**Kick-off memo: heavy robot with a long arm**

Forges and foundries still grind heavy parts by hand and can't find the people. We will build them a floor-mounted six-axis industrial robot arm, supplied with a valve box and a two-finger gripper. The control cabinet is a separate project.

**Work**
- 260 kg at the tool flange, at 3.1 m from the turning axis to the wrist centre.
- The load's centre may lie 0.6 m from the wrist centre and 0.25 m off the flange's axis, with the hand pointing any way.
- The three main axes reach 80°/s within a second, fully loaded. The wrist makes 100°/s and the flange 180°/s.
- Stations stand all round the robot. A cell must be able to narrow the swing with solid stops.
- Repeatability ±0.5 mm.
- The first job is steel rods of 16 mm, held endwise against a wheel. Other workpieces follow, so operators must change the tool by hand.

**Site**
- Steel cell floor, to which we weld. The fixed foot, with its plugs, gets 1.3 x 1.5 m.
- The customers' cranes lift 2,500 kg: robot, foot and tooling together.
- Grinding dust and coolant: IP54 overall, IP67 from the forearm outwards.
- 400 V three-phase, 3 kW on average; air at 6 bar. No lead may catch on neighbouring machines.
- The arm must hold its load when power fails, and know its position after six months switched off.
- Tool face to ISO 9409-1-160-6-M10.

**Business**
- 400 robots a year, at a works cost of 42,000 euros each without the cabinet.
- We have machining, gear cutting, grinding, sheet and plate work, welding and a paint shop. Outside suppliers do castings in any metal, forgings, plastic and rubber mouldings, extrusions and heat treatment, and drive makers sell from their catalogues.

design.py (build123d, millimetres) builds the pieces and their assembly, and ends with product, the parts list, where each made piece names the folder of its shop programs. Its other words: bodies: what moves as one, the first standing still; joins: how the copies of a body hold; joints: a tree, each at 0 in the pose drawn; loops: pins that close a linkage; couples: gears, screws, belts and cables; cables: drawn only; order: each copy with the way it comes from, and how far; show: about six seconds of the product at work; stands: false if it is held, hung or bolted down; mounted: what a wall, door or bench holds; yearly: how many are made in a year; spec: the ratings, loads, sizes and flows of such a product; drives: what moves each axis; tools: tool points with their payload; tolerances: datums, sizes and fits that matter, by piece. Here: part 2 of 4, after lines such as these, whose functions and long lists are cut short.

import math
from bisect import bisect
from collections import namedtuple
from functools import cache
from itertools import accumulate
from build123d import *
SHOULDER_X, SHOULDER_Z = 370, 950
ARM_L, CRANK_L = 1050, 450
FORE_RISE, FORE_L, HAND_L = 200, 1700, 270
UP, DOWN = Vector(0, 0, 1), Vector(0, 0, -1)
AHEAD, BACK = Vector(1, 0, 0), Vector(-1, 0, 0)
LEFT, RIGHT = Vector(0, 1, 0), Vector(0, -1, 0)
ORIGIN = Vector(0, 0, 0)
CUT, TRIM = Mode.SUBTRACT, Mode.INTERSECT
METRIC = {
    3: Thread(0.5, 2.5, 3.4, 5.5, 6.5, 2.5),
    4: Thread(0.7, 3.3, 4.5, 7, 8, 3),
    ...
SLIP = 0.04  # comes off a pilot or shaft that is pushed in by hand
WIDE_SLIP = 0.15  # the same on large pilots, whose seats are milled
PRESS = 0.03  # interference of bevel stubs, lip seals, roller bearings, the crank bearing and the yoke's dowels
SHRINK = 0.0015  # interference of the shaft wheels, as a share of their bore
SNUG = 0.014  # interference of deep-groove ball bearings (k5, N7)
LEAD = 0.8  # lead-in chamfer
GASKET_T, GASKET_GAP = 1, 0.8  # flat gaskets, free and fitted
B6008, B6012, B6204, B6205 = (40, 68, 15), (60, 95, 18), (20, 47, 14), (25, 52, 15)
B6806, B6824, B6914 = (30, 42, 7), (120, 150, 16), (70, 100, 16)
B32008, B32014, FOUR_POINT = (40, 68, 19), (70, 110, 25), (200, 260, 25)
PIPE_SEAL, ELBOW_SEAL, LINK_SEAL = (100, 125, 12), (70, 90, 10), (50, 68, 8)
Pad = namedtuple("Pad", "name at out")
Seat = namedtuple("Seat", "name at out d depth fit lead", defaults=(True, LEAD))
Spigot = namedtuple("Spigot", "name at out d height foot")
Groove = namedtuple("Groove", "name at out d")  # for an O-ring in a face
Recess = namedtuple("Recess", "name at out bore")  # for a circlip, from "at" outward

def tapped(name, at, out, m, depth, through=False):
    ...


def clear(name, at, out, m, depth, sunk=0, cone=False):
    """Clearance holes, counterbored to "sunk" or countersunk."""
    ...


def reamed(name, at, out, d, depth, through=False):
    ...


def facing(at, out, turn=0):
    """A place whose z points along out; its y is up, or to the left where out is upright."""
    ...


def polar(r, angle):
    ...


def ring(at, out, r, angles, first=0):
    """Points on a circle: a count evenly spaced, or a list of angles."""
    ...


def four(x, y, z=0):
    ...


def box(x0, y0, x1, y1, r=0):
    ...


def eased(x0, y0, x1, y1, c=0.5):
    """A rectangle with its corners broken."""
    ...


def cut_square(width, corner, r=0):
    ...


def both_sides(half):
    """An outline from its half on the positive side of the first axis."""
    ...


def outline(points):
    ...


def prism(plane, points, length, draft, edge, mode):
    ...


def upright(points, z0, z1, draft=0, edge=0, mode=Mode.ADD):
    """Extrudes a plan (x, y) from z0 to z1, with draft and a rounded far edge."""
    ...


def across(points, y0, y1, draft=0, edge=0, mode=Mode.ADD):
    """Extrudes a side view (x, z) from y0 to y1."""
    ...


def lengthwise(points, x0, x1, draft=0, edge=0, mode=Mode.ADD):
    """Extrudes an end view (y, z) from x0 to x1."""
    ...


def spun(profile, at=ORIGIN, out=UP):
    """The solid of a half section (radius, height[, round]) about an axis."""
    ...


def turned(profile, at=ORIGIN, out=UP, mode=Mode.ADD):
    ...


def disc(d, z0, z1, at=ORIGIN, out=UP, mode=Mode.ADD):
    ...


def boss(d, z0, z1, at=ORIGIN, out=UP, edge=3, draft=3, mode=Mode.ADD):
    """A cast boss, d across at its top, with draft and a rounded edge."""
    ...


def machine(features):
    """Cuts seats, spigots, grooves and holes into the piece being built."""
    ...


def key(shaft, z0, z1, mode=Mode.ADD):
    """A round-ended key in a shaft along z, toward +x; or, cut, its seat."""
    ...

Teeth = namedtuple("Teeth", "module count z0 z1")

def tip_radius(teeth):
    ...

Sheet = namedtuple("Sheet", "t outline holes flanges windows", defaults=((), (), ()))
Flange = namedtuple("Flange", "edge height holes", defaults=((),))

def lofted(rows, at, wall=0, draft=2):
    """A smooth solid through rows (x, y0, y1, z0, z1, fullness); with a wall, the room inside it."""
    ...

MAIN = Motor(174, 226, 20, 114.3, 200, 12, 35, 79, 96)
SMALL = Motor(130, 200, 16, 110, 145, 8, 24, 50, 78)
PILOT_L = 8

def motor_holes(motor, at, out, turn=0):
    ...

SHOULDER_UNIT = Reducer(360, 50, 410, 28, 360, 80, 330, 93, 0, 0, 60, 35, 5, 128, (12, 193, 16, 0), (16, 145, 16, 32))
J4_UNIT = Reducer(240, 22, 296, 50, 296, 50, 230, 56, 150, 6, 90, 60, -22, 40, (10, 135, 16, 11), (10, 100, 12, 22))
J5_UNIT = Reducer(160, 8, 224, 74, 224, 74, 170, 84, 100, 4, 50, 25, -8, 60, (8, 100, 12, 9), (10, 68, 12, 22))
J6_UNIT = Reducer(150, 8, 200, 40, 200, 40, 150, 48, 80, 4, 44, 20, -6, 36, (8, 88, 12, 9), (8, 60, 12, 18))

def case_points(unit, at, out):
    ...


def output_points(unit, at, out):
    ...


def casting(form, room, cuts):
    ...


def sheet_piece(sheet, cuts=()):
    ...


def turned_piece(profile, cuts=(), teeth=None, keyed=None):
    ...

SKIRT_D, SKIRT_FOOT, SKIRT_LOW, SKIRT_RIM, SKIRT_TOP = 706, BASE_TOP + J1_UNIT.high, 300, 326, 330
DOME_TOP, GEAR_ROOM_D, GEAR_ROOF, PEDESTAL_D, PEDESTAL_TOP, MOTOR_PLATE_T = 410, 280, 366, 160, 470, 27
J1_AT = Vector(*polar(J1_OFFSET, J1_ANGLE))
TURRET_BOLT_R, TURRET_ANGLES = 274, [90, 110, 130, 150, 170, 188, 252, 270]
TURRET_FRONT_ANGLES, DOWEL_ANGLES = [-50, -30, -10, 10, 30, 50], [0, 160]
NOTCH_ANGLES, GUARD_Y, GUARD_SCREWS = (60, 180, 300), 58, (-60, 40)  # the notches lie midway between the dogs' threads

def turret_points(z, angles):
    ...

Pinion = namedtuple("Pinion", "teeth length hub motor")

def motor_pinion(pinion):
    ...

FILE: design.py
GUARD = Sheet(
    5, [(-66, 10), (100, 10), (100, 308, 10), (-2, 398, 15), (-66, 398, 10)],
    flanges=[Flange(0, 42, [(66 - x, 28, 9) for x in GUARD_SCREWS])],
)
# The harness clamps: bore, band, the bore's offset from the screw, and where they sit on the guard and the arm cover
CLAMP_BORE, CLAMP_BAND, CLAMP_OFFSET, GUARD_CLAMP, ARM_CLAMP = 56, 2, 32, (-12, 310), (-25, 580)
GUARD_LEAD_CLAMP, GUARD_LEAD_TILT = (10, 105), 15  # keeps the J1 leads under the crank's sweep
GUARD_CUTS = [clear("harness clamp", [(*GUARD_CLAMP, GUARD.t)], UP, 6, GUARD.t, cone=True), tapped("lead clamp", [(*GUARD_LEAD_CLAMP, GUARD.t)], UP, 6, GUARD.t, True)]
CLAMP_THREAD = tapped("foot", [ORIGIN], DOWN, 6, 9, True)
LEAD_CLAMP_BORE, LEAD_CLAMP_RISE = 27, 38
LEAD_CLAMP_EYE = Vector(0, LEAD_CLAMP_RISE, LEAD_CLAMP_BORE / 2 + CLAMP_BAND)


def make_cable_guard():
    return sheet_piece(GUARD, GUARD_CUTS)


@cache
def harness_clamp():
    """Its foot lies on z = 0, and its bore runs along y."""
    r = CLAMP_BORE / 2 + CLAMP_BAND
    with BuildPart() as clamp:
        upright(box(-8, -12, CLAMP_OFFSET, 12), 0, CLAMP_THREAD.depth)
        disc(2 * r, -12, 12, (CLAMP_OFFSET, 0, r), LEFT)
        disc(CLAMP_BORE, -12, 12, (CLAMP_OFFSET, 0, r), LEFT, CUT)
        machine([CLAMP_THREAD])
    return clamp.part


@cache
def lead_clamp():
    """Grips a main motor's two leads. Its foot lies on z = 0, and its bore runs along x."""
    with BuildPart() as clamp:
        upright(box(-6.5, -9, 6.5, LEAD_CLAMP_RISE - 3, 3), 0, CLAMP_BAND)
        disc(LEAD_CLAMP_BORE + 2 * CLAMP_BAND, -6.5, 6.5, LEAD_CLAMP_EYE, AHEAD)
        disc(LEAD_CLAMP_BORE, -6.5, 6.5, LEAD_CLAMP_EYE, AHEAD, CUT)
        disc(METRIC[6].clear, 0, CLAMP_BAND, mode=CUT)
    return clamp.part


# ================================================================ turret
FLANGE_R, FLANGE_TOP, WALL_R, WALL_T = 297, 372, 252, 21
CHEEK_Y, CHEEK_IN, CHEEK_FACE, CHEEK_D, CHEEK_BORE, CHEEK_SCREW_R = 290, 232, 295, 500, 420, 230
TURRET_SIDE = [(-310, SKIRT_TOP + 10), (106, SKIRT_TOP + 10), (106, 403), (440, 403, 25), (447, 462, 40), (612, 800, 40), (560, 1040, 20), (185, 1092, 20), (30, 942, 60), (-86, 822, 25), (-86, 564, 30), (-196, 564, 35), (-202, 466, 25), (-310, 466)]
TURRET_HOLLOW = [(-310, 300), (130, 300), (130, 426), (420, 426, 15), (424, 468, 20), (535, 690), (700, 690), (700, 1250), (-310, 1250)]
BULGE_ANGLES, BULGE_TOP = (194, 246), 562  # the wall that shields the J1 motor
WINDOW, LEAD_CLAMP_X, LEAD_CLAMP_Z, WALL_Y = box(-38, 634, 34, 698, 8), 15, 618, 243
WINDOW_FLARE = (-30, 0, 648)  # sinks the J3 leads into the wall, where the crank's pin passes the window
LINK_NOTCH = [(-54, 442), (176, 442, 15), (176, 564, 30), (210, 564), (210, 620), (-54, 620)]  # the link dips into the rear wall when the arm leans back
FORK_PADS = ((392, 434), (162, 434))


def turret_plan(inset):
    r, y = WALL_R - inset, WALL_Y - inset
    with BuildSketch() as plan:
        add(outline(both_sides([(700, CHEEK_Y + 1 - inset), (105 + inset / 3, CHEEK_Y + 1 - inset, 25), (35 + inset / 3, y, 25), (-math.sqrt(r * r - y * y), y)])))
        with BuildSketch():
            Circle(r)
            Rectangle(2 * r, 2 * y, mode=TRIM)
    return plan.sketch


def sector(profile, start, end):
    add(Rot(0, 0, start) * Solid.revolve(Plane.XZ * outline(profile), end - start, Axis.Z))


def cheek_cuts(side, way):
    at = Vector(SHOULDER_X, way.Y * CHEEK_FACE, SHOULDER_Z)
    return {
        f"face_{side}": Pad("cheek", at, way),
        f"bore_{side}": Seat("plate pilot", at, way, CHEEK_BORE, 10),
        f"plate_{side}": tapped("plate screws", ring(at, way, CHEEK_SCREW_R, 12, 15), way, 12, 26),
        f"fork_{side}": tapped("transport bracket", [(x + dx, way.Y * (CHEEK_Y + 9), z) for x, z in FORK_PADS for dx in (-34, 0, 34)], way, 16, 18),
        f"clamp_{side}": tapped("cable clamps", [(-40, way.Y * 249, z) for z in (738, 790)], way, 8, 14),
        f"marks_{side}": tapped("cable clamps", [(x, way.Y * WALL_Y, 464) for x in (8, -14)], way, 8, 12),
        f"leads_{side}": tapped("lead clamp", [(LEAD_CLAMP_X, way.Y * WALL_Y, LEAD_CLAMP_Z)], way, 6, 12),
    }


TURRET_CUTS = dict(
    underside=Pad("underside", UP * SKIRT_TOP, DOWN),
    **cheek_cuts("left", LEFT), **cheek_cuts("right", RIGHT),
    rear=clear("rear screws", turret_points(FLANGE_TOP, TURRET_ANGLES), UP, 16, FLANGE_TOP - SKIRT_TOP),
    front=clear("front screws", turret_points(426, TURRET_FRONT_ANGLES), UP, 16, 426 - SKIRT_TOP),
    dowels=reamed("dowels", turret_points(SKIRT_TOP, DOWEL_ANGLES), DOWN, 12, 16),
)


@cache
def turret_form():
    with BuildPart() as form:
        for side in (1, -1):
            across(TURRET_SIDE, 0, side * CHEEK_Y, 1.2, 11)
        extrude(turret_plan(0), 1300, mode=TRIM)
        turned([(0, SKIRT_TOP), (FLANGE_R, SKIRT_TOP), (FLANGE_R, FLANGE_TOP, 4), (0, FLANGE_TOP)])
        sector(box(200, FLANGE_TOP - 12, FLANGE_R - 3, 412), -62, 62)
        sector([(200, FLANGE_TOP - 12), (FLANGE_R - 1, FLANGE_TOP - 12), (FLANGE_R - 1, BULGE_TOP, 6), (200, BULGE_TOP)], *BULGE_ANGLES)
        for way in (LEFT, RIGHT):
            turned([(0, CHEEK_IN), (CHEEK_D / 2 + 3, CHEEK_IN), (CHEEK_D / 2 + 1, CHEEK_FACE), (0, CHEEK_FACE)], (SHOULDER_X, 0, SHOULDER_Z), way)
            for x, z in FORK_PADS:
                across(box(x - 58, z - 22, x + 58, z + 22, 8), way.Y * (CHEEK_Y - 14), way.Y * (CHEEK_Y + 9), 3, 3)
            across(box(-60, 718, -20, 810, 8), way.Y * 236, way.Y * 249, 3, 2)
    return form.part


@cache
def turret_room():
    with BuildPart() as room:
        across(TURRET_HOLLOW, -CHEEK_Y, CHEEK_Y)
        extrude(turret_plan(WALL_T), 1300, mode=TRIM)
        with BuildPart(mode=CUT):
            upright(box(-400, -400, 400, 400), 280, 426)
            disc(2 * (WALL_R - WALL_T), 280, 426, mode=CUT)
        disc(2 * (WALL_R - WALL_T), 290, 430)
        disc(PEDESTAL_D + 14, 290, 470, J1_AT)
        lengthwise(LINK_NOTCH, -WALL_R - 8, -110)
        sector([(180, 452), (FLANGE_R - 16, 452, 8), (FLANGE_R - 16, 640), (180, 640)], BULGE_ANGLES[0] - 3, BULGE_ANGLES[1] - 4)
        sector([(180, FLANGE_TOP - 4), (FLANGE_R - 22, FLANGE_TOP - 4, 8), (FLANGE_R - 22, 470), (180, 470)], BULGE_ANGLES[0] + 5, BULGE_ANGLES[1] - 5)  # cores out the shield's foot
        for way in (LEFT, RIGHT):
            turned([(0, CHEEK_IN), (CHEEK_D / 2 + 3, CHEEK_IN), (CHEEK_D / 2 + 3, CHEEK_FACE), (0, CHEEK_FACE)], (SHOULDER_X, 0, SHOULDER_Z), way, CUT)
        disc(CHEEK_BORE - 6, -CHEEK_FACE - 40, CHEEK_FACE + 40, (SHOULDER_X, 0, SHOULDER_Z), LEFT)
        across(WINDOW, -CHEEK_Y - 10, CHEEK_Y + 10)
        turned([(0, WALL_Y - WALL_T - 4), (45, WALL_Y - WALL_T - 4), (6, WALL_Y - 4), (0, WALL_Y - 4)], WINDOW_FLARE, LEFT)
    return room.part


def make_turret():
    return casting(turret_form(), turret_room(), TURRET_CUTS)


# ================================================================ shoulder plates, J2 and J3
HUB_D, HUB_SEAT, HUB_OUT, HUB_IN, HUB_RECESS = 470, 200, 226, 135, 422
PLATE_RIM, PLATE_RING, PLATE_MOTOR, PLATE_SPIGOT, PLATE_ROOM = 30, 36, 45, 8, 6
PLATE_BACK = HUB_SEAT + SHOULDER_UNIT.high - CHEEK_FACE
SHOULDER_PLATE_CUTS = dict(
    back=Pad("back", DOWN * PLATE_SPIGOT, DOWN),
    flange=Pad("flange", ORIGIN, DOWN),
    motor_face=Pad("motor face", UP * PLATE_MOTOR, UP),
    spigot=Spigot("cheek pilot", DOWN * PLATE_SPIGOT, DOWN, CHEEK_BORE - WIDE_SLIP, PLATE_SPIGOT, CHEEK_D + 10),
    carrier=Seat("carrier pilot", DOWN * PLATE_SPIGOT, DOWN, SHOULDER_UNIT.output, PLATE_SPIGOT + PLATE_BACK),
    pilot=Seat("motor pilot", UP * PLATE_MOTOR, UP, MAIN.pilot, PILOT_L + 1),
    groove=Groove("carrier seal", UP * PLATE_BACK, DOWN, 258),
    grease=tapped("grease inlet and outlet", ring(UP * PLATE_MOTOR, UP, 104, 2), UP, 10, PLATE_MOTOR - PLATE_ROOM, True),
    cheek=clear("cheek screws", ring(UP * PLATE_RIM, UP, CHEEK_SCREW_R, 12, 15), UP, 12, PLATE_RIM, 13),
    reducer=clear("carrier screws", output_points(SHOULDER_UNIT, UP * PLATE_RING, UP), UP, 16, PLATE_RING - PLATE_BACK, 2),
    motor=tapped("motor screws", motor_holes(MAIN, UP * PLATE_MOTOR, UP), UP, 12, 24),
    stops=tapped("limit stops", ring(UP * PLATE_RIM, UP, CHEEK_SCREW_R, [a + d for a in range(0, 360, 60) for d in (-7, 0, 7, 23, 37)]), UP, 8, 14),
)


@cache
def shoulder_plate_form():
    r = CHEEK_D / 2
    with BuildPart() as form:
        turned([(0, -PLATE_SPIGOT), (CHEEK_BORE / 2 + 3, -PLATE_SPIGOT), (CHEEK_BORE / 2 + 4, 0), (r, 0), (r - 1, PLATE_RIM, 5), (208, PLATE_RIM, 4), (203, 20, 4), (186, 20, 4), (182, 29, 3), (172, 29, 2), (169, PLATE_RING, 3),
                (124, PLATE_RING, 3), (121, PLATE_MOTOR), (0, PLATE_MOTOR)])
    return form.part


def shoulder_plate_room():
    return spun([(0, -50), (122, -50), (122, PLATE_ROOM, 4), (40, PLATE_ROOM), (40, PLATE_MOTOR + 40), (0, PLATE_MOTOR + 40)])


def make_shoulder_plate():
    return casting(shoulder_plate_form(), shoulder_plate_room(), SHOULDER_PLATE_CUTS)


def hub_ring(way):
    """The ring of the crank or lower arm that takes a reducer's case."""
    r = HUB_D / 2
    turned([(0, HUB_IN - 6), (r, HUB_IN, 8), (r - 2, HUB_OUT), (0, HUB_OUT)], out=way)


def hub_cuts(way):
    return dict(
        rim=Pad("hub rim", way * HUB_OUT, way),
        flange=Seat("reducer flange", way * (HUB_SEAT + 3), way, SHOULDER_UNIT.flange + 4, 3, False),
        pilot=Seat("reducer pilot", way * HUB_SEAT, way, SHOULDER_UNIT.spigot, 20),
        reducer=tapped("reducer screws", case_points(SHOULDER_UNIT, way * HUB_SEAT, way), way, 12, 26),
    )


def hub_room(way):
    """Cored round the reducer's flange and behind its pilot"""
    r = SHOULDER_UNIT.spigot / 2
    turned([(0, 146), (r + 3, 146, 3), (r + 3, HUB_SEAT - 19), (r - 3, HUB_SEAT - 19), (r - 3, HUB_SEAT + 3), (HUB_RECESS / 2, HUB_SEAT + 3, 2), (HUB_RECESS / 2, HUB_OUT + 40), (0, HUB_OUT + 40)], out=way)


# ================================================================ lower arm
ARM_PLANE = Plane(ORIGIN, UP, AHEAD)  # rows run up the arm: height, near side, far side, back, front, fullness
ARM_ROWS = [(40, -98, 128, -150, 172, 5), (150, -98, 132, -128, 174, 6), (250, -104, 140, -104, 168, 7), (320, -130, 154, -94, 168, 8), (400, -166, 166, -88, 194, 9),
            (660, -167, 167, -88, 192, 9), (820, -167, 167, -86, 146, 9), (1000, -167, 167, -80, 91, 9), (1040, -167, 167, -72, 76, 9)]
ARM_WALL, ARM_HUB_R, ARM_HUB_Y, JOURNAL_Y = 15, 192, 104, 110
EAR_D, EAR_IN, EAR_OUT, CAP_T = 180, 108, 172, 4
ARM_FORK = [(-130, 735), (-22, 845, 60), (30, 948, 20), (70, 948, 40), (170, 900), (170, 1200), (-130, 1200)]
ARM_ROOF = [(-130, 709), (-7, 834, 60), (41, 930, 10), (66, 930, 30), (220, 858), (220, 1200), (-130, 1200)]
COVER_X, COVER_Y, COVER_Z, COVER_T = -93, 66, (410, 770), 2
COVER_SCREWS = [(y, z) for y in (-54, 54) for z in (424, 590, 756)]
ELBOW_BEARING_Y, ELBOW_PIN_Y, ELBOW_CAP_R = 124, 64, 77
ELBOW_CAP_ANGLES, ELBOW_LOBE = (70, 160, 250, 340), 92


def ear_cuts(side, way):
    at = Vector(0, way.Y * EAR_OUT, ARM_L)
    return {
        f"ear_{side}": Pad("ear", at, way),
        f"bearing_{side}": Seat("elbow bearing", at, way, B32014[1] - PRESS, EAR_OUT - ELBOW_BEARING_Y),
        f"seal_{side}": Seat("elbow seal", at - way * (EAR_OUT - ELBOW_BEARING_Y), way, ELBOW_SEAL[1], ELBOW_BEARING_Y - EAR_IN + 1),
        f"groove_{side}": Groove("cap seal", at, way, 127),
        f"cap_{side}": tapped("cap screws", ring(at, way, ELBOW_CAP_R, ELBOW_CAP_ANGLES), way, 6, 12),
    }


ARM_CUTS = dict(
    **hub_cuts(RIGHT), **ear_cuts("left", LEFT), **ear_cuts("right", RIGHT),
    journal_end=Pad("journal end", LEFT * (JOURNAL_Y + FOUR_POINT[2] - 1), LEFT),
    journal=Spigot("crank bearing", LEFT * (JOURNAL_Y + FOUR_POINT[2] - 1), LEFT, FOUR_POINT[0] + PRESS, FOUR_POINT[2] - 1, 230),
    cover=tapped("cover screws", [(COVER_X, y, z) for y, z in COVER_SCREWS], BACK, 6, 12),
)


@cache
def arm_form():
    with BuildPart() as form:
        add(lofted(ARM_ROWS, ARM_PLANE))
        turned([(0, -HUB_IN - 2), (ARM_HUB_R, -HUB_IN - 2), (ARM_HUB_R, ARM_HUB_Y - 4, 18), (109, ARM_HUB_Y), (109, JOURNAL_Y), (FOUR_POINT[0] / 2 + 3, JOURNAL_Y), (FOUR_POINT[0] / 2 + 3, JOURNAL_Y + FOUR_POINT[2] - 1), (0, JOURNAL_Y + FOUR_POINT[2] - 1)], out=LEFT)
        hub_ring(RIGHT)
        disc(EAR_D, -EAR_OUT, EAR_OUT, UP * ARM_L, LEFT)
        for way in (LEFT, RIGHT):
            disc(40, EAR_OUT - 34, EAR_OUT, UP * (ARM_L - ELBOW_LOBE), way)
            turned([(0, -16), (15, -14), (12, 12, 3), (0, 12)], (-84, way.Y * 138, 480), BACK)
            turned([(0, -16), (15, -14), (12, 12, 3), (0, 12)], (-80, way.Y * 138, 950), BACK)
        lengthwise(box(-COVER_Y - 4, COVER_Z[0] - 4, COVER_Y + 4, COVER_Z[1] + 4, 12), -70, COVER_X, 3)
    return form.part


@cache
def arm_fork():
    with BuildPart() as slot:
        across(ARM_FORK, -EAR_IN, EAR_IN)
        fillet([e for e in slot.edges() if abs(abs(e.center().Y) - EAR_IN) < 0.1 and 736 < e.center().Z < 960], 12)
    return slot.part


@cache
def arm_room():
    """Hollow from the hub to the fork, with windows for the harness"""
    with BuildPart() as room:
        add(lofted(ARM_ROWS[:-1], ARM_PLANE, ARM_WALL))
        across(ARM_ROOF, -200, 200, mode=CUT)
        turned([(0, -150), (ARM_HUB_R - 50, -150), (ARM_HUB_R - 50, -118), (ARM_HUB_R - 18, -118, 10), (ARM_HUB_R - 18, ARM_HUB_Y - 22, 14), (0, ARM_HUB_Y - 22)], out=LEFT)
        hub_room(RIGHT)
        disc(ELBOW_SEAL[1] - 6, -EAR_OUT - 40, EAR_OUT + 40, UP * ARM_L, LEFT)
        lengthwise(box(-40, 455, 40, 690, 25), -140, -50)
        lengthwise(box(-62, 255, 38, 395, 30), -150, -50)
        lengthwise(box(56, 250, 88, 296, 6), -150, -50)
        lengthwise(box(14, 800, 90, 915, 26), -110, 45)
        for side in (1, -1):
            across(box(-60, 905, -18, 985, 20), side * (EAR_IN - 14), side * (EAR_IN + 40))
    return room.part


def make_lower_arm():
    with BuildPart() as arm:
        add(arm_form())
        add(arm_fork(), mode=CUT)
        add(arm_room(), mode=CUT)
        machine(ARM_CUTS.values())
    return arm.part


ARM_COVER = Sheet(COVER_T, box(-COVER_Y, COVER_Z[0], COVER_Y, COVER_Z[1], 8), [(y, z, 6.6) for y, z in (*COVER_SCREWS, ARM_CLAMP)])
ELBOW_CAP_D, LOBE_D = 176, 36


def make_arm_cover():
    return sheet_piece(ARM_COVER)


def make_elbow_cap():
    with BuildPart() as cap:
        with BuildSketch():
            Circle(ELBOW_CAP_D / 2)
            with Locations((0, -ELBOW_LOBE)):
                Circle(LOBE_D / 2)
            with Locations(*(polar(ELBOW_CAP_R, a) for a in ELBOW_CAP_ANGLES)):
                Circle(METRIC[6].clear / 2, mode=CUT)
        extrude(amount=CAP_T)
    return cap.part


# The elbow's stub pin, from its tip, and the shim under it, whose thickness is chosen to preload the bearings
SHIM_T = 0.5
ELBOW_PIN_L, ELBOW_PIN_HEAD, ELBOW_PIN_SCREWS = ELBOW_BEARING_Y + B32014[2] - ELBOW_PIN_Y - SHIM_T, 10, (19, 3)
ELBOW_PIN_R, ELBOW_JOURNAL = (B32014[0] - SLIP) / 2, (B32014[0] + PRESS) / 2
ELBOW_PIN_PROFILE = [(0, 0), (ELBOW_PIN_R - 1, 0), (ELBOW_PIN_R, 3), (ELBOW_PIN_R, ELBOW_PIN_L - B32014[2] - 2), (ELBOW_JOURNAL, ELBOW_PIN_L - B32014[2]), (ELBOW_JOURNAL, ELBOW_PIN_L),
                     (42, ELBOW_PIN_L), (42, ELBOW_PIN_L + ELBOW_PIN_HEAD - LEAD), (42 - LEAD, ELBOW_PIN_L + ELBOW_PIN_HEAD), (0, ELBOW_PIN_L + ELBOW_PIN_HEAD)]
ELBOW_PIN_CUTS = [clear("screws", ring(UP * (ELBOW_PIN_L + ELBOW_PIN_HEAD), UP, *ELBOW_PIN_SCREWS, 90), UP, 10, ELBOW_PIN_L + ELBOW_PIN_HEAD, 12)]


def make_elbow_pin():
    return turned_piece(ELBOW_PIN_PROFILE, ELBOW_PIN_CUTS)


def make_elbow_shim():
    with BuildPart() as shim:
        with BuildSketch():
            Circle(ELBOW_PIN_R - 1)
            with PolarLocations(*ELBOW_PIN_SCREWS, 90):
                Circle(METRIC[10].clear / 2, mode=CUT)
        extrude(amount=SHIM_T)
    return shim.part


# ================================================================ crank and link
LINK_Y, LINK_T, EYE_W, EYE_D, EYE_RIB = 135, 60, 74, 116, 18
FORK_GAP, FORK_W, FORK_D = 80, 130, 124
FORK_IN, FORK_OUT = LINK_Y - FORK_W / 2, LINK_Y + FORK_W / 2
PIN_FLANGE, PIN_T, PIN_SCREWS = 116, 12, (46, 10)
CRANK_SIDE = [(-150, 95), (-150, -165), (-405, -92, 50), (-478, -50), (-450, 58), (-340, 52, 80)]
CRANK_PLAN = [(-100, HUB_IN + 2), (-265, HUB_IN + 2, 40), (-345, FORK_IN, 30), (-540, FORK_IN), (-540, FORK_OUT), (-100, FORK_OUT)]
CRANK_SLOT = [(30, 260), (-10, 232, 60), (-131, 190, 100), (-372, -17, 50), (-402, -130), (-540, -130), (-540, 260)]  # takes the link at full reach
EAR_RELIEF = [(-372, 66), (-300, 30), (-264, 66)]  # clears the lower arm's back with the wrist farthest in
CRANK_BOSS = (-358, 6)


def fork_cuts(x, way):
    """A link pin's flange, and its bore through both ears."""
    at = Vector(x, LINK_Y + way.Y * (FORK_W / 2 + 2), 0)
    return dict(
        pin_face=Pad("pin flange", at, way),
        pin=Seat("pin bore", at, way, LINK_SEAL[0], FORK_W + 6),
        pin_screws=tapped("pin screws", ring(at, way, *PIN_SCREWS), way, 8, 15),
    )


CRANK_CUTS = dict(
    **hub_cuts(LEFT), **fork_cuts(-CRANK_L, LEFT),
    inner=Pad("bearing face", LEFT * JOURNAL_Y, RIGHT),
    bearing=Seat("arm bearing", LEFT * JOURNAL_Y, RIGHT, FOUR_POINT[1] - PRESS, FOUR_POINT[2] + 1),  # deeper than the ring, which the two reducers put in its place
    boss=tapped("clamp", [(CRANK_BOSS[0], FORK_OUT + 6, CRANK_BOSS[1])], LEFT, 8, 14),
)


@cache
def crank_form():
    with BuildPart() as form:
        across(CRANK_SIDE, LINK_Y, FORK_OUT, 2, 7)
        across(CRANK_SIDE, LINK_Y, FORK_IN, 2, 7)
        upright(CRANK_PLAN, -200, 200, mode=TRIM)
        boss(FORK_D, LINK_Y, FORK_OUT + 2, BACK * CRANK_L, LEFT, 0, 2)
        boss(FORK_D, -LINK_Y, -FORK_IN, BACK * CRANK_L, RIGHT, 5, 2)
        hub_ring(LEFT)
        boss(304, -HUB_IN - 2, -JOURNAL_Y, out=RIGHT, edge=0, draft=12)
        boss(32, FORK_OUT - 4, FORK_OUT + 6, (CRANK_BOSS[0], 0, CRANK_BOSS[1]), LEFT)
        across([(-215, 30), (-268, 44, 6), (-262, 92, 6), (-195, 100)], HUB_IN + 8, HUB_OUT - 4, 2, 4)
    return form.part


@cache
def crank_room():
    with BuildPart() as room:
        across(CRANK_SLOT, LINK_Y - FORK_GAP / 2, LINK_Y + FORK_GAP / 2)
        across(EAR_RELIEF, FORK_IN - 2, LINK_Y - 10)
        upright([(-250, 178, 6), (-372, 178, 6), (-372, 95, 6), (-350, 95, 6), (-275, 158, 6), (-250, 158, 6)], -200, -25, edge=4)
        hub_room(LEFT)
        disc(232, JOURNAL_Y - 40, HUB_SEAT, out=LEFT)
    return room.part


def make_crank():
    return casting(crank_form(), crank_room(), CRANK_CUTS)


LINK_SIDE = [(46, 14), (-46, 370, 120), (46, ARM_L - 7), (-50, ARM_L + 8), (-181, 372, 200), (-52, -16)]
LINK_BOSSES = ((-143, 400), (-140, 330))
LINK_CUTS = {
    **{f"eye_{k}": Pad("eyes", way * (EYE_W / 2), way) for k, way in enumerate((LEFT, RIGHT))},
    **{f"seat_{k}_{z}": Seat("bearing and seal", way * (EYE_W / 2) + UP * z, way, B32008[1] - PRESS, (EYE_W - EYE_RIB) / 2) for k, way in enumerate((LEFT, RIGHT)) for z in (0, ARM_L)},
    "bosses": tapped("clamps", [(x, LINK_T / 2 + 5, z) for x, z in LINK_BOSSES], LEFT, 8, 14),
}


@cache
def link_form():
    with BuildPart() as form:
        for way in (LEFT, RIGHT):
            across(LINK_SIDE, 0, way.Y * LINK_T / 2, 3, 7)
            for z in (0, ARM_L):
                boss(EYE_D, 0, EYE_W / 2, UP * z, way, 0)
        for x, z in LINK_BOSSES:
            boss(30, LINK_T / 2 - 2, LINK_T / 2 + 5, (x, 0, z), LEFT, 2, 10)
    return form.part


@cache
def link_room():
    with BuildPart() as room:
        for z in (0, ARM_L):
            disc(57, -EYE_W / 2 - 30, EYE_W / 2 + 30, UP * z, LEFT)
    return room.part


def make_link():
    return casting(link_form(), link_room(), LINK_CUTS)


# The link pin's z = 0 is the face of its flange that bears on the fork.
PIN_STEP = FORK_W / 2 + 2 - EYE_RIB / 2 - B32008[2]
SLEEVE_Z = PIN_STEP + 2 * B32008[2] + EYE_RIB
PIN_L, SLEEVE_L, SLEEVE_BORE = SLEEVE_Z + 20, FORK_W + 2 - SLEEVE_Z, 22
TIP_R, PIN_R, NECK_R = (B32008[0] - SLIP) / 2, (B32008[0] + PRESS) / 2, (LINK_SEAL[0] - SLIP) / 2
PIN_PROFILE = [(0, -PIN_L), (TIP_R - LEAD, -PIN_L), (TIP_R, LEAD - PIN_L), (TIP_R, -SLEEVE_Z), (PIN_R, 2 - SLEEVE_Z), (PIN_R, -PIN_STEP), (NECK_R - 0.5, -PIN_STEP), (NECK_R, 1.5 - PIN_STEP),
               (NECK_R, 0), (PIN_FLANGE / 2, 0), (PIN_FLANGE / 2, PIN_T - 1.5), (PIN_FLANGE / 2 - 1.5, PIN_T), (0, PIN_T)]
PIN_CUTS = [clear("flange screws", ring(UP * PIN_T, UP, *PIN_SCREWS), UP, 8, PIN_T, 7), tapped("sleeve screw", [DOWN * PIN_L], DOWN, 12, 26)]
SLEEVE_PROFILE = [(0, SLEEVE_BORE), (B32008[0] / 2, SLEEVE_BORE), (B32008[0] / 2, 0.5), (B32008[0] / 2 + 0.5, 0), (NECK_R - 0.5, 0), (NECK_R, 1.5), (NECK_R, SLEEVE_L - LEAD), (NECK_R - LEAD, SLEEVE_L), (0, SLEEVE_L)]
CONE_SPACER_PROFILE = box(PIN_R + 0.05, -EYE_RIB / 2 - 1, 26, EYE_RIB / 2 + 1)
SLEEVE_CUTS = [clear("screw", [UP * SLEEVE_L], UP, 12, SLEEVE_L - SLEEVE_BORE, cone=True)]


def make_link_pin():
    return turned_piece(PIN_PROFILE, PIN_CUTS)


def make_pin_sleeve():
    return turned_piece(SLEEVE_PROFILE, SLEEVE_CUTS)


def make_cone_spacer():
    """Faced to the length that preloads an eye's two bearings, it takes the sleeve screw's force"""
    return turned_piece(CONE_SPACER_PROFILE)


# ================================================================ elbow housing
HOUSING_Y, GEARBOX_FRONT, GEARBOX_REAR, GEARBOX_FLOOR, FORE_PILOT = 104, -25, -195, -155, 170
FORE_SCREWS = (110, 12, 15)
WHEEL_MODULE, WHEEL_TEETH, PINION_TEETH, WHEEL_FACE = 2, 68, 32, 22
WRIST_OFFSET = WHEEL_MODULE * (WHEEL_TEETH + PINION_TEETH) / 2
# J4 on top, J5 on the left and J6 on the right: y, z and the motor's turn
WRIST_MOTORS = [(0, WRIST_OFFSET, 135), (WRIST_OFFSET, 0, 225), (-WRIST_OFFSET, 0, 135)]
WHEEL_X, WHEEL_L = (-33, -86, -129), (53, 43, 24)  # front face, and from there to the teeth's end
SADDLE_SIDE = [(10, -64), (-190, -52, 60), (-300, 8, 30), (-352, 8, 8), (-352, 72, 8), (GEARBOX_REAR + 4, 82, 10), (GEARBOX_REAR + 10, 170), (-45, 170), (-45, 50)]
TAIL_SIDE = [(-296, 14, 9), (-395, 66, 30), (-478, 66, 30), (-514, 28, 30), (-514, -30, 35), (-470, -67, 40), (-397, -42, 60), (-318, -8, 20)]
TAIL_SLOT = [(-383, 100), (-376, 22, 25), (-285, 2), (-285, -120), (-540, -120), (-540, 100)]
TAIL_ROOT = [(-400, 64), (-340, 64), (-280, 30), (-250, -16), (-305, -8, 80), (-397, -42)]  # carries the fork's inner ear into the saddle
TAIL_GUSSET = [(-384, 80), (-384, FORK_IN + 2), (-345, 36), (-345, 80)]  # braces that ear sideways
BOX_X, BOX_Y, BOX_Z, BOX_SCREWS = -362, 35, 22, [(y, z) for y in (-45, 10) for z in (25, 55)]
SIDE_BOSSES = ((-96, 92), (-145, 92))
GREASE_PORT, PORT_R, PORT_D = (-108, 42), 146, 32  # x and the angle above the side; the plug's seat from the axis, and across


def wrist_motor_at(k):
    return Vector(GEARBOX_REAR, WRIST_MOTORS[k][0], FORE_RISE + WRIST_MOTORS[k][1])


def stub_cuts(side, way):
    deep = HOUSING_Y + 2 - ELBOW_PIN_Y
    return {
        f"hub_{side}": Pad("elbow hub", way * (HOUSING_Y + 2), way),
        f"pin_{side}": Seat("elbow pin", way * (HOUSING_Y + 2), way, B32014[0], deep),
        f"pin_screws_{side}": tapped("pin screws", ring(way * ELBOW_PIN_Y, way, *ELBOW_PIN_SCREWS, 90), way, 10, 22),
    }


GEARBOX_AT, PORT_AT = Vector(GEARBOX_FRONT, 0, FORE_RISE), Vector(GREASE_PORT[0], 0, FORE_RISE)
PORT_WAYS = [Vector(0, *polar(1, angle)) for angle in (GREASE_PORT[1], 180 - GREASE_PORT[1])]  # inlet and outlet
HOUSING_CUTS = dict(
    **stub_cuts("left", LEFT), **stub_cuts("right", RIGHT), **fork_cuts(-CRANK_L, RIGHT),
    front=Pad("forearm face", GEARBOX_AT, AHEAD),
    rear=Pad("motor face", AHEAD * GEARBOX_REAR, BACK),
    box_face=Pad("junction box face", AHEAD * BOX_X, BACK),
    pilot=Seat("forearm pilot", GEARBOX_AT, AHEAD, FORE_PILOT, 10),
    bearing=Seat("inner shaft bearing", (GEARBOX_FLOOR, 0, FORE_RISE), AHEAD, B6204[1] + SLIP, B6204[2] + 1),  # G7: this bearing floats
    relief=Seat("bearing relief", (GEARBOX_FLOOR - B6204[2] - 1, 0, FORE_RISE), AHEAD, 36, 2, False),
    **{f"motor_{k}": Seat("motor pilot", wrist_motor_at(k), BACK, SMALL.pilot, PILOT_L + 1) for k in range(3)},
    forearm=tapped("forearm screws", ring(GEARBOX_AT, AHEAD, *FORE_SCREWS), AHEAD, 12, 22),
    motors=tapped("motor screws", [p for k in range(3) for p in motor_holes(SMALL, wrist_motor_at(k), BACK, 45)], BACK, 8, 16),
    box=tapped("junction box", [(BOX_X, y, z) for y, z in BOX_SCREWS], BACK, 6, 14),
    bosses=tapped("accessories", [(x, HOUSING_Y + 6, z) for x, z in SIDE_BOSSES], LEFT, 10, 14),
    ear=tapped("accessories", [(x, FORK_OUT + 5, 43) for x in (-409, -452)], LEFT, 8, 12),
    groove=Groove("forearm seal", GEARBOX_AT, AHEAD, 188),
    **{f"port_{k}": Pad("plug seat", PORT_AT + way * PORT_R, way) for k, way in enumerate(PORT_WAYS)},
    **{f"grease_{k}": tapped("grease port", [PORT_AT + way * PORT_R], way, 12, 70, True) for k, way in enumerate(PORT_WAYS)},
)

@cache
def housing_form():
    with BuildPart() as form:
        for side in (1, -1):
            across(SADDLE_SIDE, 0, side * HOUSING_Y, 1.5, 7)
        turned([(0, GEARBOX_REAR + 8), (126, GEARBOX_REAR + 8, 8), (134, -74, 8), (147, -70, 4), (147, GEARBOX_FRONT - 4, 12), (125, GEARBOX_FRONT - 4), (125, GEARBOX_FRONT), (0, GEARBOX_FRONT)], UP * FORE_RISE, AHEAD)
        for k in range(3):
            prism(Plane(facing(wrist_motor_at(k), BACK, 45)), cut_square(SMALL.width + 4, 9, 6), -45, 0, 8, Mode.ADD)
            boss(104, GEARBOX_REAR + 40, WHEEL_X[k] - WHEEL_L[k] + WHEEL_FACE + 18, (0, *tuple(wrist_motor_at(k))[1:]), AHEAD, 8)
        lengthwise(box(-50, FORE_RISE - 30, 50, FORE_RISE + 50), GEARBOX_REAR, GEARBOX_REAR + 12)
        for way in (LEFT, RIGHT):
            boss(132, 0, HOUSING_Y + 2, out=way, edge=0, draft=1.2)
        across(TAIL_SIDE, FORK_IN + 2, FORK_OUT, 0, 5)
        boss(FORK_D - 4, -FORK_IN - 12, 2 - FORK_IN, BACK * CRANK_L, RIGHT, 0)
        upright([(-255, 100), (-335, 178, 10), (-400, 178), (-400, 100)], 6, 64, edge=4)
        across(TAIL_ROOT, FORK_IN + 2, LINK_Y - FORK_GAP / 2)
        upright(TAIL_GUSSET, 10, 64)
        lengthwise(box(-62, 12, 28, 68, 6), -345, BOX_X)
        for x, z in SIDE_BOSSES:
            boss(28, HOUSING_Y - 4, HOUSING_Y + 6, (x, 0, z), LEFT, 2, 8)
        across(box(-466, 29, -395, 57, 14), FORK_OUT - 2, FORK_OUT + 5, 0, 2)
        for way in PORT_WAYS:
            boss(PORT_D, 120, PORT_R, PORT_AT, way, 2)
    return form.part


@cache
def housing_room():
    """The gear room, and the pockets that lighten the saddle"""
    with BuildPart() as room:
        turned([(0, GEARBOX_FLOOR), (78, GEARBOX_FLOOR, 4), (82, GEARBOX_FRONT + 40), (0, GEARBOX_FRONT + 40)], UP * FORE_RISE, AHEAD)
        for k in range(3):
            deep = WHEEL_X[k] - WHEEL_L[k] + WHEEL_FACE + 5
            turned([(0, GEARBOX_REAR - 40), (52, GEARBOX_REAR - 40), (52, GEARBOX_REAR + 10), (40, GEARBOX_REAR + 16), (40, deep, 4), (0, deep)], (0, *tuple(wrist_motor_at(k))[1:]), AHEAD)
        upright(box(-200, -84, -72, 84, 16), -110, 60, edge=12)
        upright(box(-172, -82, -62, 82, 16), -110, 98, edge=12)
        upright(box(-90, -30, 40, 30, 12), -110, 40, edge=10)
        for way in (LEFT, RIGHT):
            disc(B32014[0] - 6, ELBOW_PIN_Y + 3, HOUSING_Y + 40, out=way)
        across(TAIL_SLOT, LINK_Y - FORK_GAP / 2, LINK_Y + FORK_GAP / 2)
        across([(-216, 58, 6), (-290, 54, 6), (-216, -12, 12)], HOUSING_Y + 30, 30, 0, 5)
        across([(-216, 58, 6), (-290, 54, 6), (-216, -12, 12)], -HOUSING_Y - 30, -30, 0, 5)
    return room.part


def make_elbow_housing():
    return casting(housing_form(), housing_room(), HOUSING_CUTS)


BOX_T, BOX_L, BOX_H, BOX_DEEP = 3, 150, 172, 103
POST_X, POST_Y, LOW_POST_Y = 58, 69, 48
BOX_POSTS = [(POST_X, LOW_POST_Y, 0), *four(POST_X, POST_Y)[1:]]  # the upper front post stands below the motor leads
BOX_HALF = (BOX_L / 2 - 2 * BOX_T, BOX_H / 2 - 2 * BOX_T)
LEAD_HOLES, LOOP_HOLES, HARNESS_HOLE = [(-49, 86), (-20, 86), (9, 86)], [(-25, 54), (-25, -32)], (-18, -23)  # y, z
HARNESS_HOLE_D = 60
ENCODER_HOLE = (-485, -16)  # x, y

# The plug block stands across the box, with x ahead, y up and z off the box's floor. Except for the encoders', each socket, with its plug, faces the hole that its lead takes
BLOCK_X, BLOCK_T, BLOCK_Y, BLOCK_H, BLOCK_FOOT, BLOCK_FOOT_T, BLOCK_SCREWS = -19, 22, (-56, 75), 92, 36, 6, (-45, 45)
PLUG_L, INLET_Y, OUTLET_Y, ENCODER_Z = 22, -37, 58, (16, 44, 72)
Socket = namedtuple("Socket", "out y z width height")
POWER_INLET, SIGNAL_INLET = Socket(AHEAD, INLET_Y, 68, 36, 42), Socket(AHEAD, INLET_Y, 31, 36, 28)
MOTOR_SOCKETS = [Socket(AHEAD, OUTLET_Y, BOX_Y - BOX_T - y, 28, 18) for y, _ in LEAD_HOLES]
ENCODER_SOCKETS = [Socket(BACK, 0, z, 16, 16) for z in ENCODER_Z]
VALVE_SOCKET = Socket(BACK, LOOP_HOLES[0][1] - BOX_Z, BOX_Y - BOX_T - LOOP_HOLES[0][0], 18, 18)


def box_hole(y, z, d, side):
    return BOX_HALF[1] + side * (z - BOX_Z), BOX_Y - y, d


JUNCTION_BOX = Sheet(
    BOX_T, box(-BOX_HALF[0], -BOX_HALF[1], *BOX_HALF), [*((x, y, 5.5) for x, y, _ in BOX_POSTS), *((BLOCK_X, y, 4.5) for y in BLOCK_SCREWS)],
    [Flange(0, BOX_DEEP), Flange(1, BOX_DEEP, [*(box_hole(*p, 6.6, 1) for p in BOX_SCREWS), *(box_hole(*p, 20, 1) for p in LEAD_HOLES), box_hole(*HARNESS_HOLE, HARNESS_HOLE_D, 1)]),
     Flange(2, BOX_DEEP, [(BOX_X - 2 * BOX_T - ENCODER_HOLE[0], BOX_Y - ENCODER_HOLE[1], 20)]), Flange(3, BOX_DEEP, [box_hole(*p, 20, -1) for p in LOOP_HOLES])],
)
JUNCTION_LID = Sheet(BOX_T, box(-BOX_L / 2, -BOX_H / 2, BOX_L / 2, BOX_H / 2, 4), [(x, y, 5.5) for x, y, _ in BOX_POSTS])
POST_L = BOX_DEEP - BOX_T
POST_THREADS = [tapped("end", [UP * POST_L], UP, 5, 12), tapped("end", [ORIGIN], DOWN, 5, 12)]
BLOCK_THREADS = tapped("foot", [(0, y, 0) for y in BLOCK_SCREWS], DOWN, 4, 10)


def make_junction_box():
    return sheet_piece(JUNCTION_BOX)


def make_junction_lid():
    return sheet_piece(JUNCTION_LID)


def edge_grommet():
    r = HARNESS_HOLE_D / 2
    return turned_piece([(r - 2.5, -BOX_T - 3), (r + 0.5, -BOX_T - 3), (r + 1.2, -BOX_T), (r, -BOX_T), (r, 0), (r + 3, 0), (r + 3, 3, 1), (r - 2.5, 3)])


@cache
def lid_post():
    with BuildPart() as post:
        with BuildSketch():
            RegularPolygon(5, 6, major_radius=False)
        extrude(amount=POST_L)
        machine(POST_THREADS)
    return post.part


@cache
def plug_block():
    """Parts the harness into a socket for each wrist motor, each encoder and the valve box; an earthed screen lies between power and signals, and no two plugs are keyed alike"""
    with BuildPart() as block:
        upright(box(-BLOCK_FOOT / 2, BLOCK_Y[0], BLOCK_FOOT / 2, BLOCK_Y[1], 3), 0, BLOCK_FOOT_T)
        upright(box(-BLOCK_T / 2, BLOCK_Y[0], BLOCK_T / 2, BLOCK_Y[1]), BLOCK_FOOT_T, BLOCK_H)
        for out, y, z, width, height in (POWER_INLET, *MOTOR_SOCKETS, SIGNAL_INLET, *ENCODER_SOCKETS, VALVE_SOCKET):
            lengthwise(box(y - width / 2, z - height / 2, y + width / 2, z + height / 2, 2), 0, out.X * (BLOCK_T / 2 + PLUG_L))
        machine([BLOCK_THREADS])
    return block.part


# ================================================================ forearm and its shafts
TUBE_R, TUBE_BORE_R, FORE_FLANGE, BELL_X, BELL_R, FORE_END = 88, 77, 3, 1188, 150, 1395
CARRIER_Z, CARRIER_T, CARRIER_PADS = 106, 6, (130, 320)
CARRIER_POINTS = [(x, y) for x in CARRIER_PADS for y in (-30, 30)]
FOREARM_CUTS = dict(
    rear=Pad("rear end", AHEAD * WHEEL_X[0], BACK),
    flange=Pad("flange", AHEAD * GEARBOX_FRONT, BACK),
    front=Pad("reducer face", AHEAD * FORE_END, AHEAD),
    spigot=Spigot("housing pilot", AHEAD * WHEEL_X[0], BACK, FORE_PILOT - WIDE_SLIP, GEARBOX_FRONT - WHEEL_X[0], 260),
    bearing=Seat("outer shaft bearing", AHEAD * WHEEL_X[0], BACK, B6012[1] - SNUG, B6012[2]),
    pilot=Seat("reducer pilot", AHEAD * FORE_END, AHEAD, J4_UNIT.spigot, J4_UNIT.spigot_l + 2),
    housing=clear("housing screws", ring(AHEAD * FORE_FLANGE, AHEAD, *FORE_SCREWS), AHEAD, 12, FORE_FLANGE - GEARBOX_FRONT),
    reducer=tapped("reducer screws", case_points(J4_UNIT, AHEAD * FORE_END, AHEAD), AHEAD, 10, 24),
    carrier=tapped("carrier plate", [(x, y, CARRIER_Z) for x, y in CARRIER_POINTS], UP, 8, 16),
)


@cache
def forearm_form():
    with BuildPart() as form:
        turned([(0, WHEEL_X[0]), (FORE_PILOT / 2 + 3, WHEEL_X[0]), (FORE_PILOT / 2 + 3, GEARBOX_FRONT), (125, GEARBOX_FRONT), (124, FORE_FLANGE, 3), (98, FORE_FLANGE, 2), (95, 66, 4), (TUBE_R, 76, 10),
                (TUBE_R, BELL_X - 4, 3), (93, BELL_X, 3), (93, BELL_X + 40, 160), (132, 1325, 60), (BELL_R, 1342, 10), (BELL_R, FORE_END), (0, FORE_END)], out=AHEAD)
        for x in CARRIER_PADS:
            upright(box(x - 26, -50, x + 26, 50, 18), 66, CARRIER_Z, 6, 3)
    return form.part


@cache
def forearm_room():
    with BuildPart() as room:
        turned([(0, -100), (44, -100), (44, -2), (TUBE_BORE_R, 12, 14), (TUBE_BORE_R, BELL_X + 36, 100), (117, 1336, 30), (117, FORE_END + 80), (0, FORE_END + 80)], out=AHEAD)
    return room.part


def make_forearm():
    return casting(forearm_form(), forearm_room(), FOREARM_CUTS)


# The three concentric shafts: outside, wall, rear and front end, and the keys (from, to), all along the forearm
Shaft = namedtuple("Shaft", "d wall rear front keys")
OUTER_SHAFT = Shaft(60, 5, -69, FORE_END + 38, [(-66, -36), (FORE_END - 4, FORE_END + 26)])
MIDDLE_SHAFT = Shaft(40, 5, -113, FORE_L - 56, [(-111, -89), (FORE_L - 90, FORE_L - 68)])
INNER_SHAFT = Shaft(20, 10, -169, FORE_L - 19, [(-153, -131)])
FLAT_X, FLAT_L = 8, 36


def wrist_shaft(shaft):
    """Along z from its front end, with the keys toward +x."""
    with BuildPart() as bar:
        turned(box(shaft.d / 2 - shaft.wall, 0, shaft.d / 2, shaft.front - shaft.rear))
        for start, end in shaft.keys:
            key(shaft.d, shaft.front - end, shaft.front - start, CUT)
        if shaft is INNER_SHAFT:
            upright(box(FLAT_X, -shaft.d, shaft.d, shaft.d), 0, FLAT_L, mode=CUT)
    return bar.part


def make_outer_shaft():
    return wrist_shaft(OUTER_SHAFT)


def make_middle_shaft():
    return wrist_shaft(MIDDLE_SHAFT)


def make_inner_shaft():
    return wrist_shaft(INNER_SHAFT)


# Without its steady the inner shaft would whirl at 1,200 rpm, and it runs to 1,730. Each steady is bonded on, and runs greased in the next tube
STEADY_X, STEADY_L = 720, 30


def steady_profile(shaft, tube):
    return eased(shaft.d / 2 + 0.03, 0, tube.d / 2 - tube.wall - 0.2, STEADY_L, LEAD)


def make_inner_steady():
    return turned_piece(steady_profile(INNER_SHAFT, MIDDLE_SHAFT))


def make_middle_steady():
    return turned_piece(steady_profile(MIDDLE_SHAFT, OUTER_SHAFT))


# The wheel on each shaft's rear end carries the next shaft's bearing
Wheel = namedtuple("Wheel", "shaft nose hub teeth bearing")
WHEELS = [Wheel(shaft.d, nose, hub, Teeth(WHEEL_MODULE, WHEEL_TEETH, length - WHEEL_FACE, length), bearing)
          for shaft, nose, hub, length, bearing in zip((OUTER_SHAFT, MIDDLE_SHAFT, INNER_SHAFT), (71, 49, 28), (86, 64, 28), WHEEL_L, (B6008, B6204, None))]
WRIST_PINIONS = [Pinion(Teeth(WHEEL_MODULE, PINION_TEETH, 0, WHEEL_FACE + 2), x - length + WHEEL_FACE + 1 - GEARBOX_REAR - PILOT_L, 46, SMALL) for x, length in zip(WHEEL_X, WHEEL_L)]


def wheel_profile(wheel):
    bore, tip, (_, _, z0, z1) = wheel.shaft * (1 - SHRINK) / 2, tip_radius(wheel.teeth), wheel.teeth
    front = [(bore, 0.5), (bore + 0.5, 0), (wheel.nose / 2, 0), (wheel.nose / 2, 2)]
    if not wheel.bearing:
        return [*front, (tip, z0), (tip, z1), (wheel.nose / 2, z1), (wheel.nose / 2, z1 + 3), (bore, z1 + 3)]
    seat, floor = (wheel.bearing[1] - SNUG) / 2, z1 - wheel.bearing[2]
    return [*front, (wheel.hub / 2, 2), (wheel.hub / 2, z0), (tip, z0), (tip, z1), (seat + 0.5, z1), (seat, z1 - 0.5), (seat, floor), (bore, floor)]


def wheel_grip(wheel):
    return wheel.teeth.z1 - (wheel.bearing[2] if wheel.bearing else -3)


def shaft_wheel(wheel):
    return turned_piece(wheel_profile(wheel), teeth=wheel.teeth, keyed=(wheel.shaft, 0, wheel_grip(wheel)))


def make_j4_wheel():
    return shaft_wheel(WHEELS[0])


def make_j5_wheel():
    return shaft_wheel(WHEELS[1])


def make_j6_wheel():
    return shaft_wheel(WHEELS[2])


def make_j4_pinion():
    return motor_pinion(WRIST_PINIONS[0])


def make_j5_pinion():
    return motor_pinion(WRIST_PINIONS[1])


def make_j6_pinion():
    return motor_pinion(WRIST_PINIONS[2])


# ================================================================ wrist
WRIST_REAR, WRIST_FLANGE_T, WRIST_FLANGE_D, DRUM_D, DRUM_Y = FORE_END + J4_UNIT.high - FORE_L, 22, 280, 224, 72
WRIST_SHOULDER = WRIST_REAR + WRIST_FLANGE_T
NECK_SEAT, CROSS_SEAT, CASE_IN, CASE_FLOOR, JOURNAL_END, CASE_OUT = 80, 44, 77, 95, 96, 132
NECK_MOUTH, CROSS_CLIP = 107, 89
SPUR_Y, SPUR_FACE, SPUR_TEETH, IDLER_TEETH = 99, 20, 24, 40
SPUR_PITCH = 2.5 * (SPUR_TEETH + IDLER_TEETH) / 2
J6_AXLE, J6_FACE = -2 * SPUR_PITCH, -206
YOKE_FAR, SIDE_PLATE_T = DRUM_Y + J5_UNIT.high, 22
BRACKET_SCREWS = [(126, -22), (126, 22)]
WRIST_CUTS = dict(
    rear=Pad("flange", AHEAD * WRIST_REAR, BACK),
    far=Pad("reducer face", RIGHT * DRUM_Y, RIGHT),
    end=Pad("journal end", LEFT * JOURNAL_END, LEFT),
    pilot=Seat("J4 pilot", AHEAD * WRIST_REAR, BACK, J4_UNIT.pilot, J4_UNIT.pilot_l + 1),
    neck=Seat("bevel pinion bearing", BACK * NECK_MOUTH, BACK, B6012[1] - SNUG, NECK_MOUTH - NECK_SEAT, lead=0),
    neck_clip=Recess("bevel pinion's circlip", BACK * (NECK_SEAT + B6012[2]), BACK, B6012[1]),
    cross_clip=Recess("cross shaft's circlip", LEFT * CROSS_CLIP, LEFT, B6205[1]),
    groove=Groove("J4 output seal", AHEAD * WRIST_REAR, BACK, 168),
    j5_pilot=Seat("J5 pilot", RIGHT * DRUM_Y, RIGHT, J5_UNIT.spigot, J5_UNIT.spigot_l + 1),
    journal=Spigot("yoke bearing", LEFT * JOURNAL_END, LEFT, B6914[0] + SNUG, B6914[2], 90),
    cross=Seat("cross shaft bearings", LEFT * JOURNAL_END, LEFT, B6205[1] - SNUG, JOURNAL_END - CROSS_SEAT),
    j4=clear("J4 screws", output_points(J4_UNIT, AHEAD * WRIST_SHOULDER, AHEAD), AHEAD, 10, WRIST_FLANGE_T),
    j5=tapped("J5 screws", case_points(J5_UNIT, RIGHT * DRUM_Y, RIGHT), RIGHT, 8, 18),
    bracket=tapped("hose bracket", [(WRIST_SHOULDER, y, z) for y, z in BRACKET_SCREWS], AHEAD, 6, 12),
)


@cache
def wrist_form():
    with BuildPart() as form:
        r = WRIST_FLANGE_D / 2
        turned([(0, WRIST_REAR), (r, WRIST_REAR), (r, WRIST_SHOULDER, 3), (74, WRIST_SHOULDER, 12), (69, -150), (68, -50), (0, -50)], out=AHEAD)
        turned([(0, -DRUM_Y), (DRUM_D / 2, -DRUM_Y), (DRUM_D / 2, -DRUM_Y + 34, 10), (100, -DRUM_Y + 46, 10), (98, 66, 30), (39, 72), (39, JOURNAL_END - B6914[2]), (38, JOURNAL_END - B6914[2]), (38, JOURNAL_END), (0, JOURNAL_END)], out=LEFT)
    return form.part


@cache
def wrist_room():
    with BuildPart() as room:
        turned([(0, WRIST_REAR - 50), (54, WRIST_REAR - 50), (53, -NECK_MOUTH), (44.5, -NECK_MOUTH), (44.5, -40), (0, -40)], out=AHEAD)
        turned([(0, -DRUM_Y - 50), (70, -DRUM_Y - 50), (70, 46, 20), (31, 46, 3), (31, 37), (22, 37), (22, JOURNAL_END + 30), (0, JOURNAL_END + 30)], out=LEFT)
    return room.part


def make_wrist_body():
    return casting(wrist_form(), wrist_room(), WRIST_CUTS)


CASE_SIDE, CASE_ROOM = box(-76, J6_FACE, 76, 64, 32), box(-57, J6_FACE + 10, 57, 54, 48)
CASE_SCREWS = [(x, z) for x in (-66, 66) for z in (-42, -108)] + [(x, z) for x in (-57, 57) for z in (44, -186)]
FOOT_SCREWS = [(x, z) for x in (-50, 50) for z in (-146, -184)]
FOOT_DOWELS, FOOT_DOWEL_D, FOOT_DOWEL_L = [(x, -165) for x in (-54, 54)], 12, 40  # carry the J5 torque from the side plate into the yoke
WRIST_COVER_T = 12
YOKE_CUTS = dict(
    under=Pad("reducer face", UP * J6_FACE, DOWN),
    far=Pad("side plate face", RIGHT * YOKE_FAR, RIGHT),
    near=Pad("cover face", LEFT * CASE_OUT, LEFT),
    pilot=Seat("J6 pilot", UP * J6_FACE, DOWN, J6_UNIT.spigot, J6_UNIT.spigot_l + 1),
    plate_pilot=Seat("side plate pilot", (0, -YOKE_FAR, J6_AXLE), RIGHT, 66, 6),
    bearing=Seat("yoke bearing", LEFT * CASE_FLOOR, LEFT, B6914[1] - SNUG, CASE_FLOOR - JOURNAL_END + B6914[2]),
    cross=Seat("lower shaft bearings", (0, CASE_FLOOR, J6_AXLE), LEFT, B6205[1] - SNUG, CASE_FLOOR - CROSS_SEAT),
    cross_clip=Recess("lower shaft's circlip", (0, CROSS_CLIP, J6_AXLE), LEFT, B6205[1]),
    spot=Seat("idler pin's collar", (0, CASE_FLOOR, -SPUR_PITCH), LEFT, 36, 1, False),
    idler=Seat("idler pin", (0, CASE_FLOOR - 1, -SPUR_PITCH), LEFT, 20, 18),
    j6=tapped("J6 screws", case_points(J6_UNIT, UP * J6_FACE, DOWN), DOWN, 8, 16),
    cover=tapped("cover screws", [(x, CASE_OUT, z) for x, z in CASE_SCREWS], LEFT, 6, 14),
    plate=tapped("side plate screws", [(x, -YOKE_FAR, z) for x, z in FOOT_SCREWS], RIGHT, 12, 24),
    dowels=reamed("side plate dowels", [(x, -YOKE_FAR, z) for x, z in FOOT_DOWELS], RIGHT, FOOT_DOWEL_D, FOOT_DOWEL_L - SIDE_PLATE_T + 2),
)


@cache
def yoke_form():
    with BuildPart() as form:
        across(CASE_SIDE, CASE_OUT, CASE_IN, 0, 6)
        turned([(0, J6_FACE), (102, J6_FACE), (102, J6_FACE + 28, 6), (70, J6_FACE + 38, 20), (44, -128, 10), (0, -128)])
        across([(-41, J6_FACE), (41, J6_FACE), (41, -119, 36), (-41, -119, 36)], -YOKE_FAR + 10, CASE_IN + 8)
        across([(-68, J6_FACE), (68, J6_FACE), (68, -128, 14), (0, -117, 60), (-68, -128, 14)], -YOKE_FAR, -YOKE_FAR + 42, 0, 6)
    return form.part


@cache
def yoke_room():
    with BuildPart() as room:
        across(CASE_ROOM, CASE_OUT + 40, CASE_FLOOR, 0, 3)
        disc(93, CASE_IN - 4, CASE_OUT, out=LEFT)
        turned([(0, -YOKE_FAR - 40), (30, -YOKE_FAR - 40), (30, 37, 4), (22, 37), (22, CASE_OUT), (0, CASE_OUT)], UP * J6_AXLE, LEFT)
        disc(58, J6_FACE - 40, J6_AXLE)
    return room.part


def make_yoke():
    return casting(yoke_form(), yoke_room(), YOKE_CUTS)


# The side plate's z = 0 is its face on the J5 reducer and the yoke.
SIDE_PLATE_OUTLINE = [(-68, J6_FACE, 12), (68, J6_FACE, 12), (108, 96, 92), (-108, 96, 92)]
SIDE_PLATE_CUTS = dict(
    pilot=Seat("reducer pilot", ORIGIN, DOWN, J5_UNIT.pilot, J5_UNIT.pilot_l + 1),
    yoke_pilot=Seat("yoke pilot", (0, J6_AXLE, 0), DOWN, 66, 5),
    groove=Groove("yoke seal", Vector(0, J6_AXLE), DOWN, 75),
    reducer=clear("reducer screws", output_points(J5_UNIT, UP * SIDE_PLATE_T, UP), UP, 10, SIDE_PLATE_T, 10),
    yoke=clear("yoke screws", [(x, z, SIDE_PLATE_T) for x, z in FOOT_SCREWS], UP, 12, SIDE_PLATE_T, 10),
    dowels=reamed("yoke dowels", [(x, z, 0) for x, z in FOOT_DOWELS], DOWN, FOOT_DOWEL_D, SIDE_PLATE_T, True),
)
PLUG_PROFILE = [(0, 0), (32.48, 0), (32.98, 0.5), (32.98, 9.5), (32.48, 10), (0, 10)]


def make_side_plate():
    with BuildPart() as plate:
        upright(SIDE_PLATE_OUTLINE, 0, SIDE_PLATE_T, edge=3)
        machine(SIDE_PLATE_CUTS.values())
    return plate.part


def make_pilot_plug():
    """Locates the side plate on the yoke, and takes its shear"""
    return turned_piece(PLUG_PROFILE)


WRIST_COVER_CUTS = dict(
    screws=clear("screws", [(x, z, WRIST_COVER_T) for x, z in CASE_SCREWS], UP, 6, WRIST_COVER_T, 7),
    plugs=tapped("grease plugs", [(x, z, WRIST_COVER_T) for x, z in ((-38, 14), (38, 14), (0, -184))], UP, 12, WRIST_COVER_T, True),
)
GASKET = Sheet(GASKET_T, CASE_SIDE, [(x, z, 6.6) for x, z in CASE_SCREWS], windows=[CASE_ROOM])


def make_wrist_cover():
    with BuildPart() as cover:
        upright(CASE_SIDE, 0, WRIST_COVER_T, edge=3)
        machine(WRIST_COVER_CUTS.values())
    return cover.part


def make_cover_gasket():
    return sheet_piece(GASKET)


def bevel_face(r, face):
    """A mitre gear's pitch cone and back cone, from the apex; its teeth are left undrawn."""
    return [(r - face - 0.3, r - face), (r - 0.3, r), (r - 6, r + 5)]


J5_BEVEL, J6_BEVEL, CROSS_END, J6_PINION_SEAT = (43, 12), (27, 9), SPUR_Y + SPUR_FACE - 1, 36
SPUR_KEY = (SPUR_Y - 1, CROSS_END - 2)
END_THREAD = tapped("end", [UP * CROSS_END], UP, 8, 16)


@cache
def j5_bevel_pinion():
    seat = J6_PINION_SEAT + B6806[2]
    journal, bore = (B6012[0] + SNUG) / 2, (B6806[1] - SNUG) / 2
    profile = [(28, 31), *bevel_face(*J5_BEVEL), (34, 48), (34, NECK_SEAT), (journal, NECK_SEAT), (journal, 100), (20, 100), (20, 54), (19, 54), (19, seat), (bore, seat), (bore, J6_PINION_SEAT), (28, J6_PINION_SEAT)]
    return turned_piece(profile, keyed=(MIDDLE_SHAFT.d, 54, 100))


@cache
def j6_bevel_pinion():
    with BuildPart() as pinion:
        turned([(10, 18), *bevel_face(*J6_BEVEL), (16.5, 32), (16.5, J6_PINION_SEAT), (15 + SNUG / 2, J6_PINION_SEAT), (15 + SNUG / 2, 50), (10, 50)])
        upright(box(FLAT_X + 0.02, -8, 12, 8), 18, 50)
    return pinion.part


@cache
def stub_bevel(size, collar, shaft, end):
    """A bevel wheel on a keyed stub that slides into a reducer and is bonded there; the teeth thrust it onto its collar."""
    with BuildPart() as wheel:
        turned([(0, size[0] - size[1]), *bevel_face(*size), (shaft / 2 + 3, size[0] + 5), (shaft / 2 + 3, collar), ((shaft - SLIP) / 2, collar), ((shaft - SLIP) / 2, end), (0, end)])
        key(shaft, collar + 5, end - 4)
    return wheel.part


@cache
def cross_bevel():
    with BuildPart() as wheel:
        turned([(0, 18), *bevel_face(*J6_BEVEL), (15.5, 32), (15.5, CROSS_SEAT), (12.5 + SNUG / 2, CROSS_SEAT), (12.5 + SNUG / 2, CROSS_CLIP - 1), (12.5, CROSS_CLIP), (12.5, CROSS_END), (0, CROSS_END)])
        key(25, *SPUR_KEY, CUT)
        machine([END_THREAD])
    return wheel.part
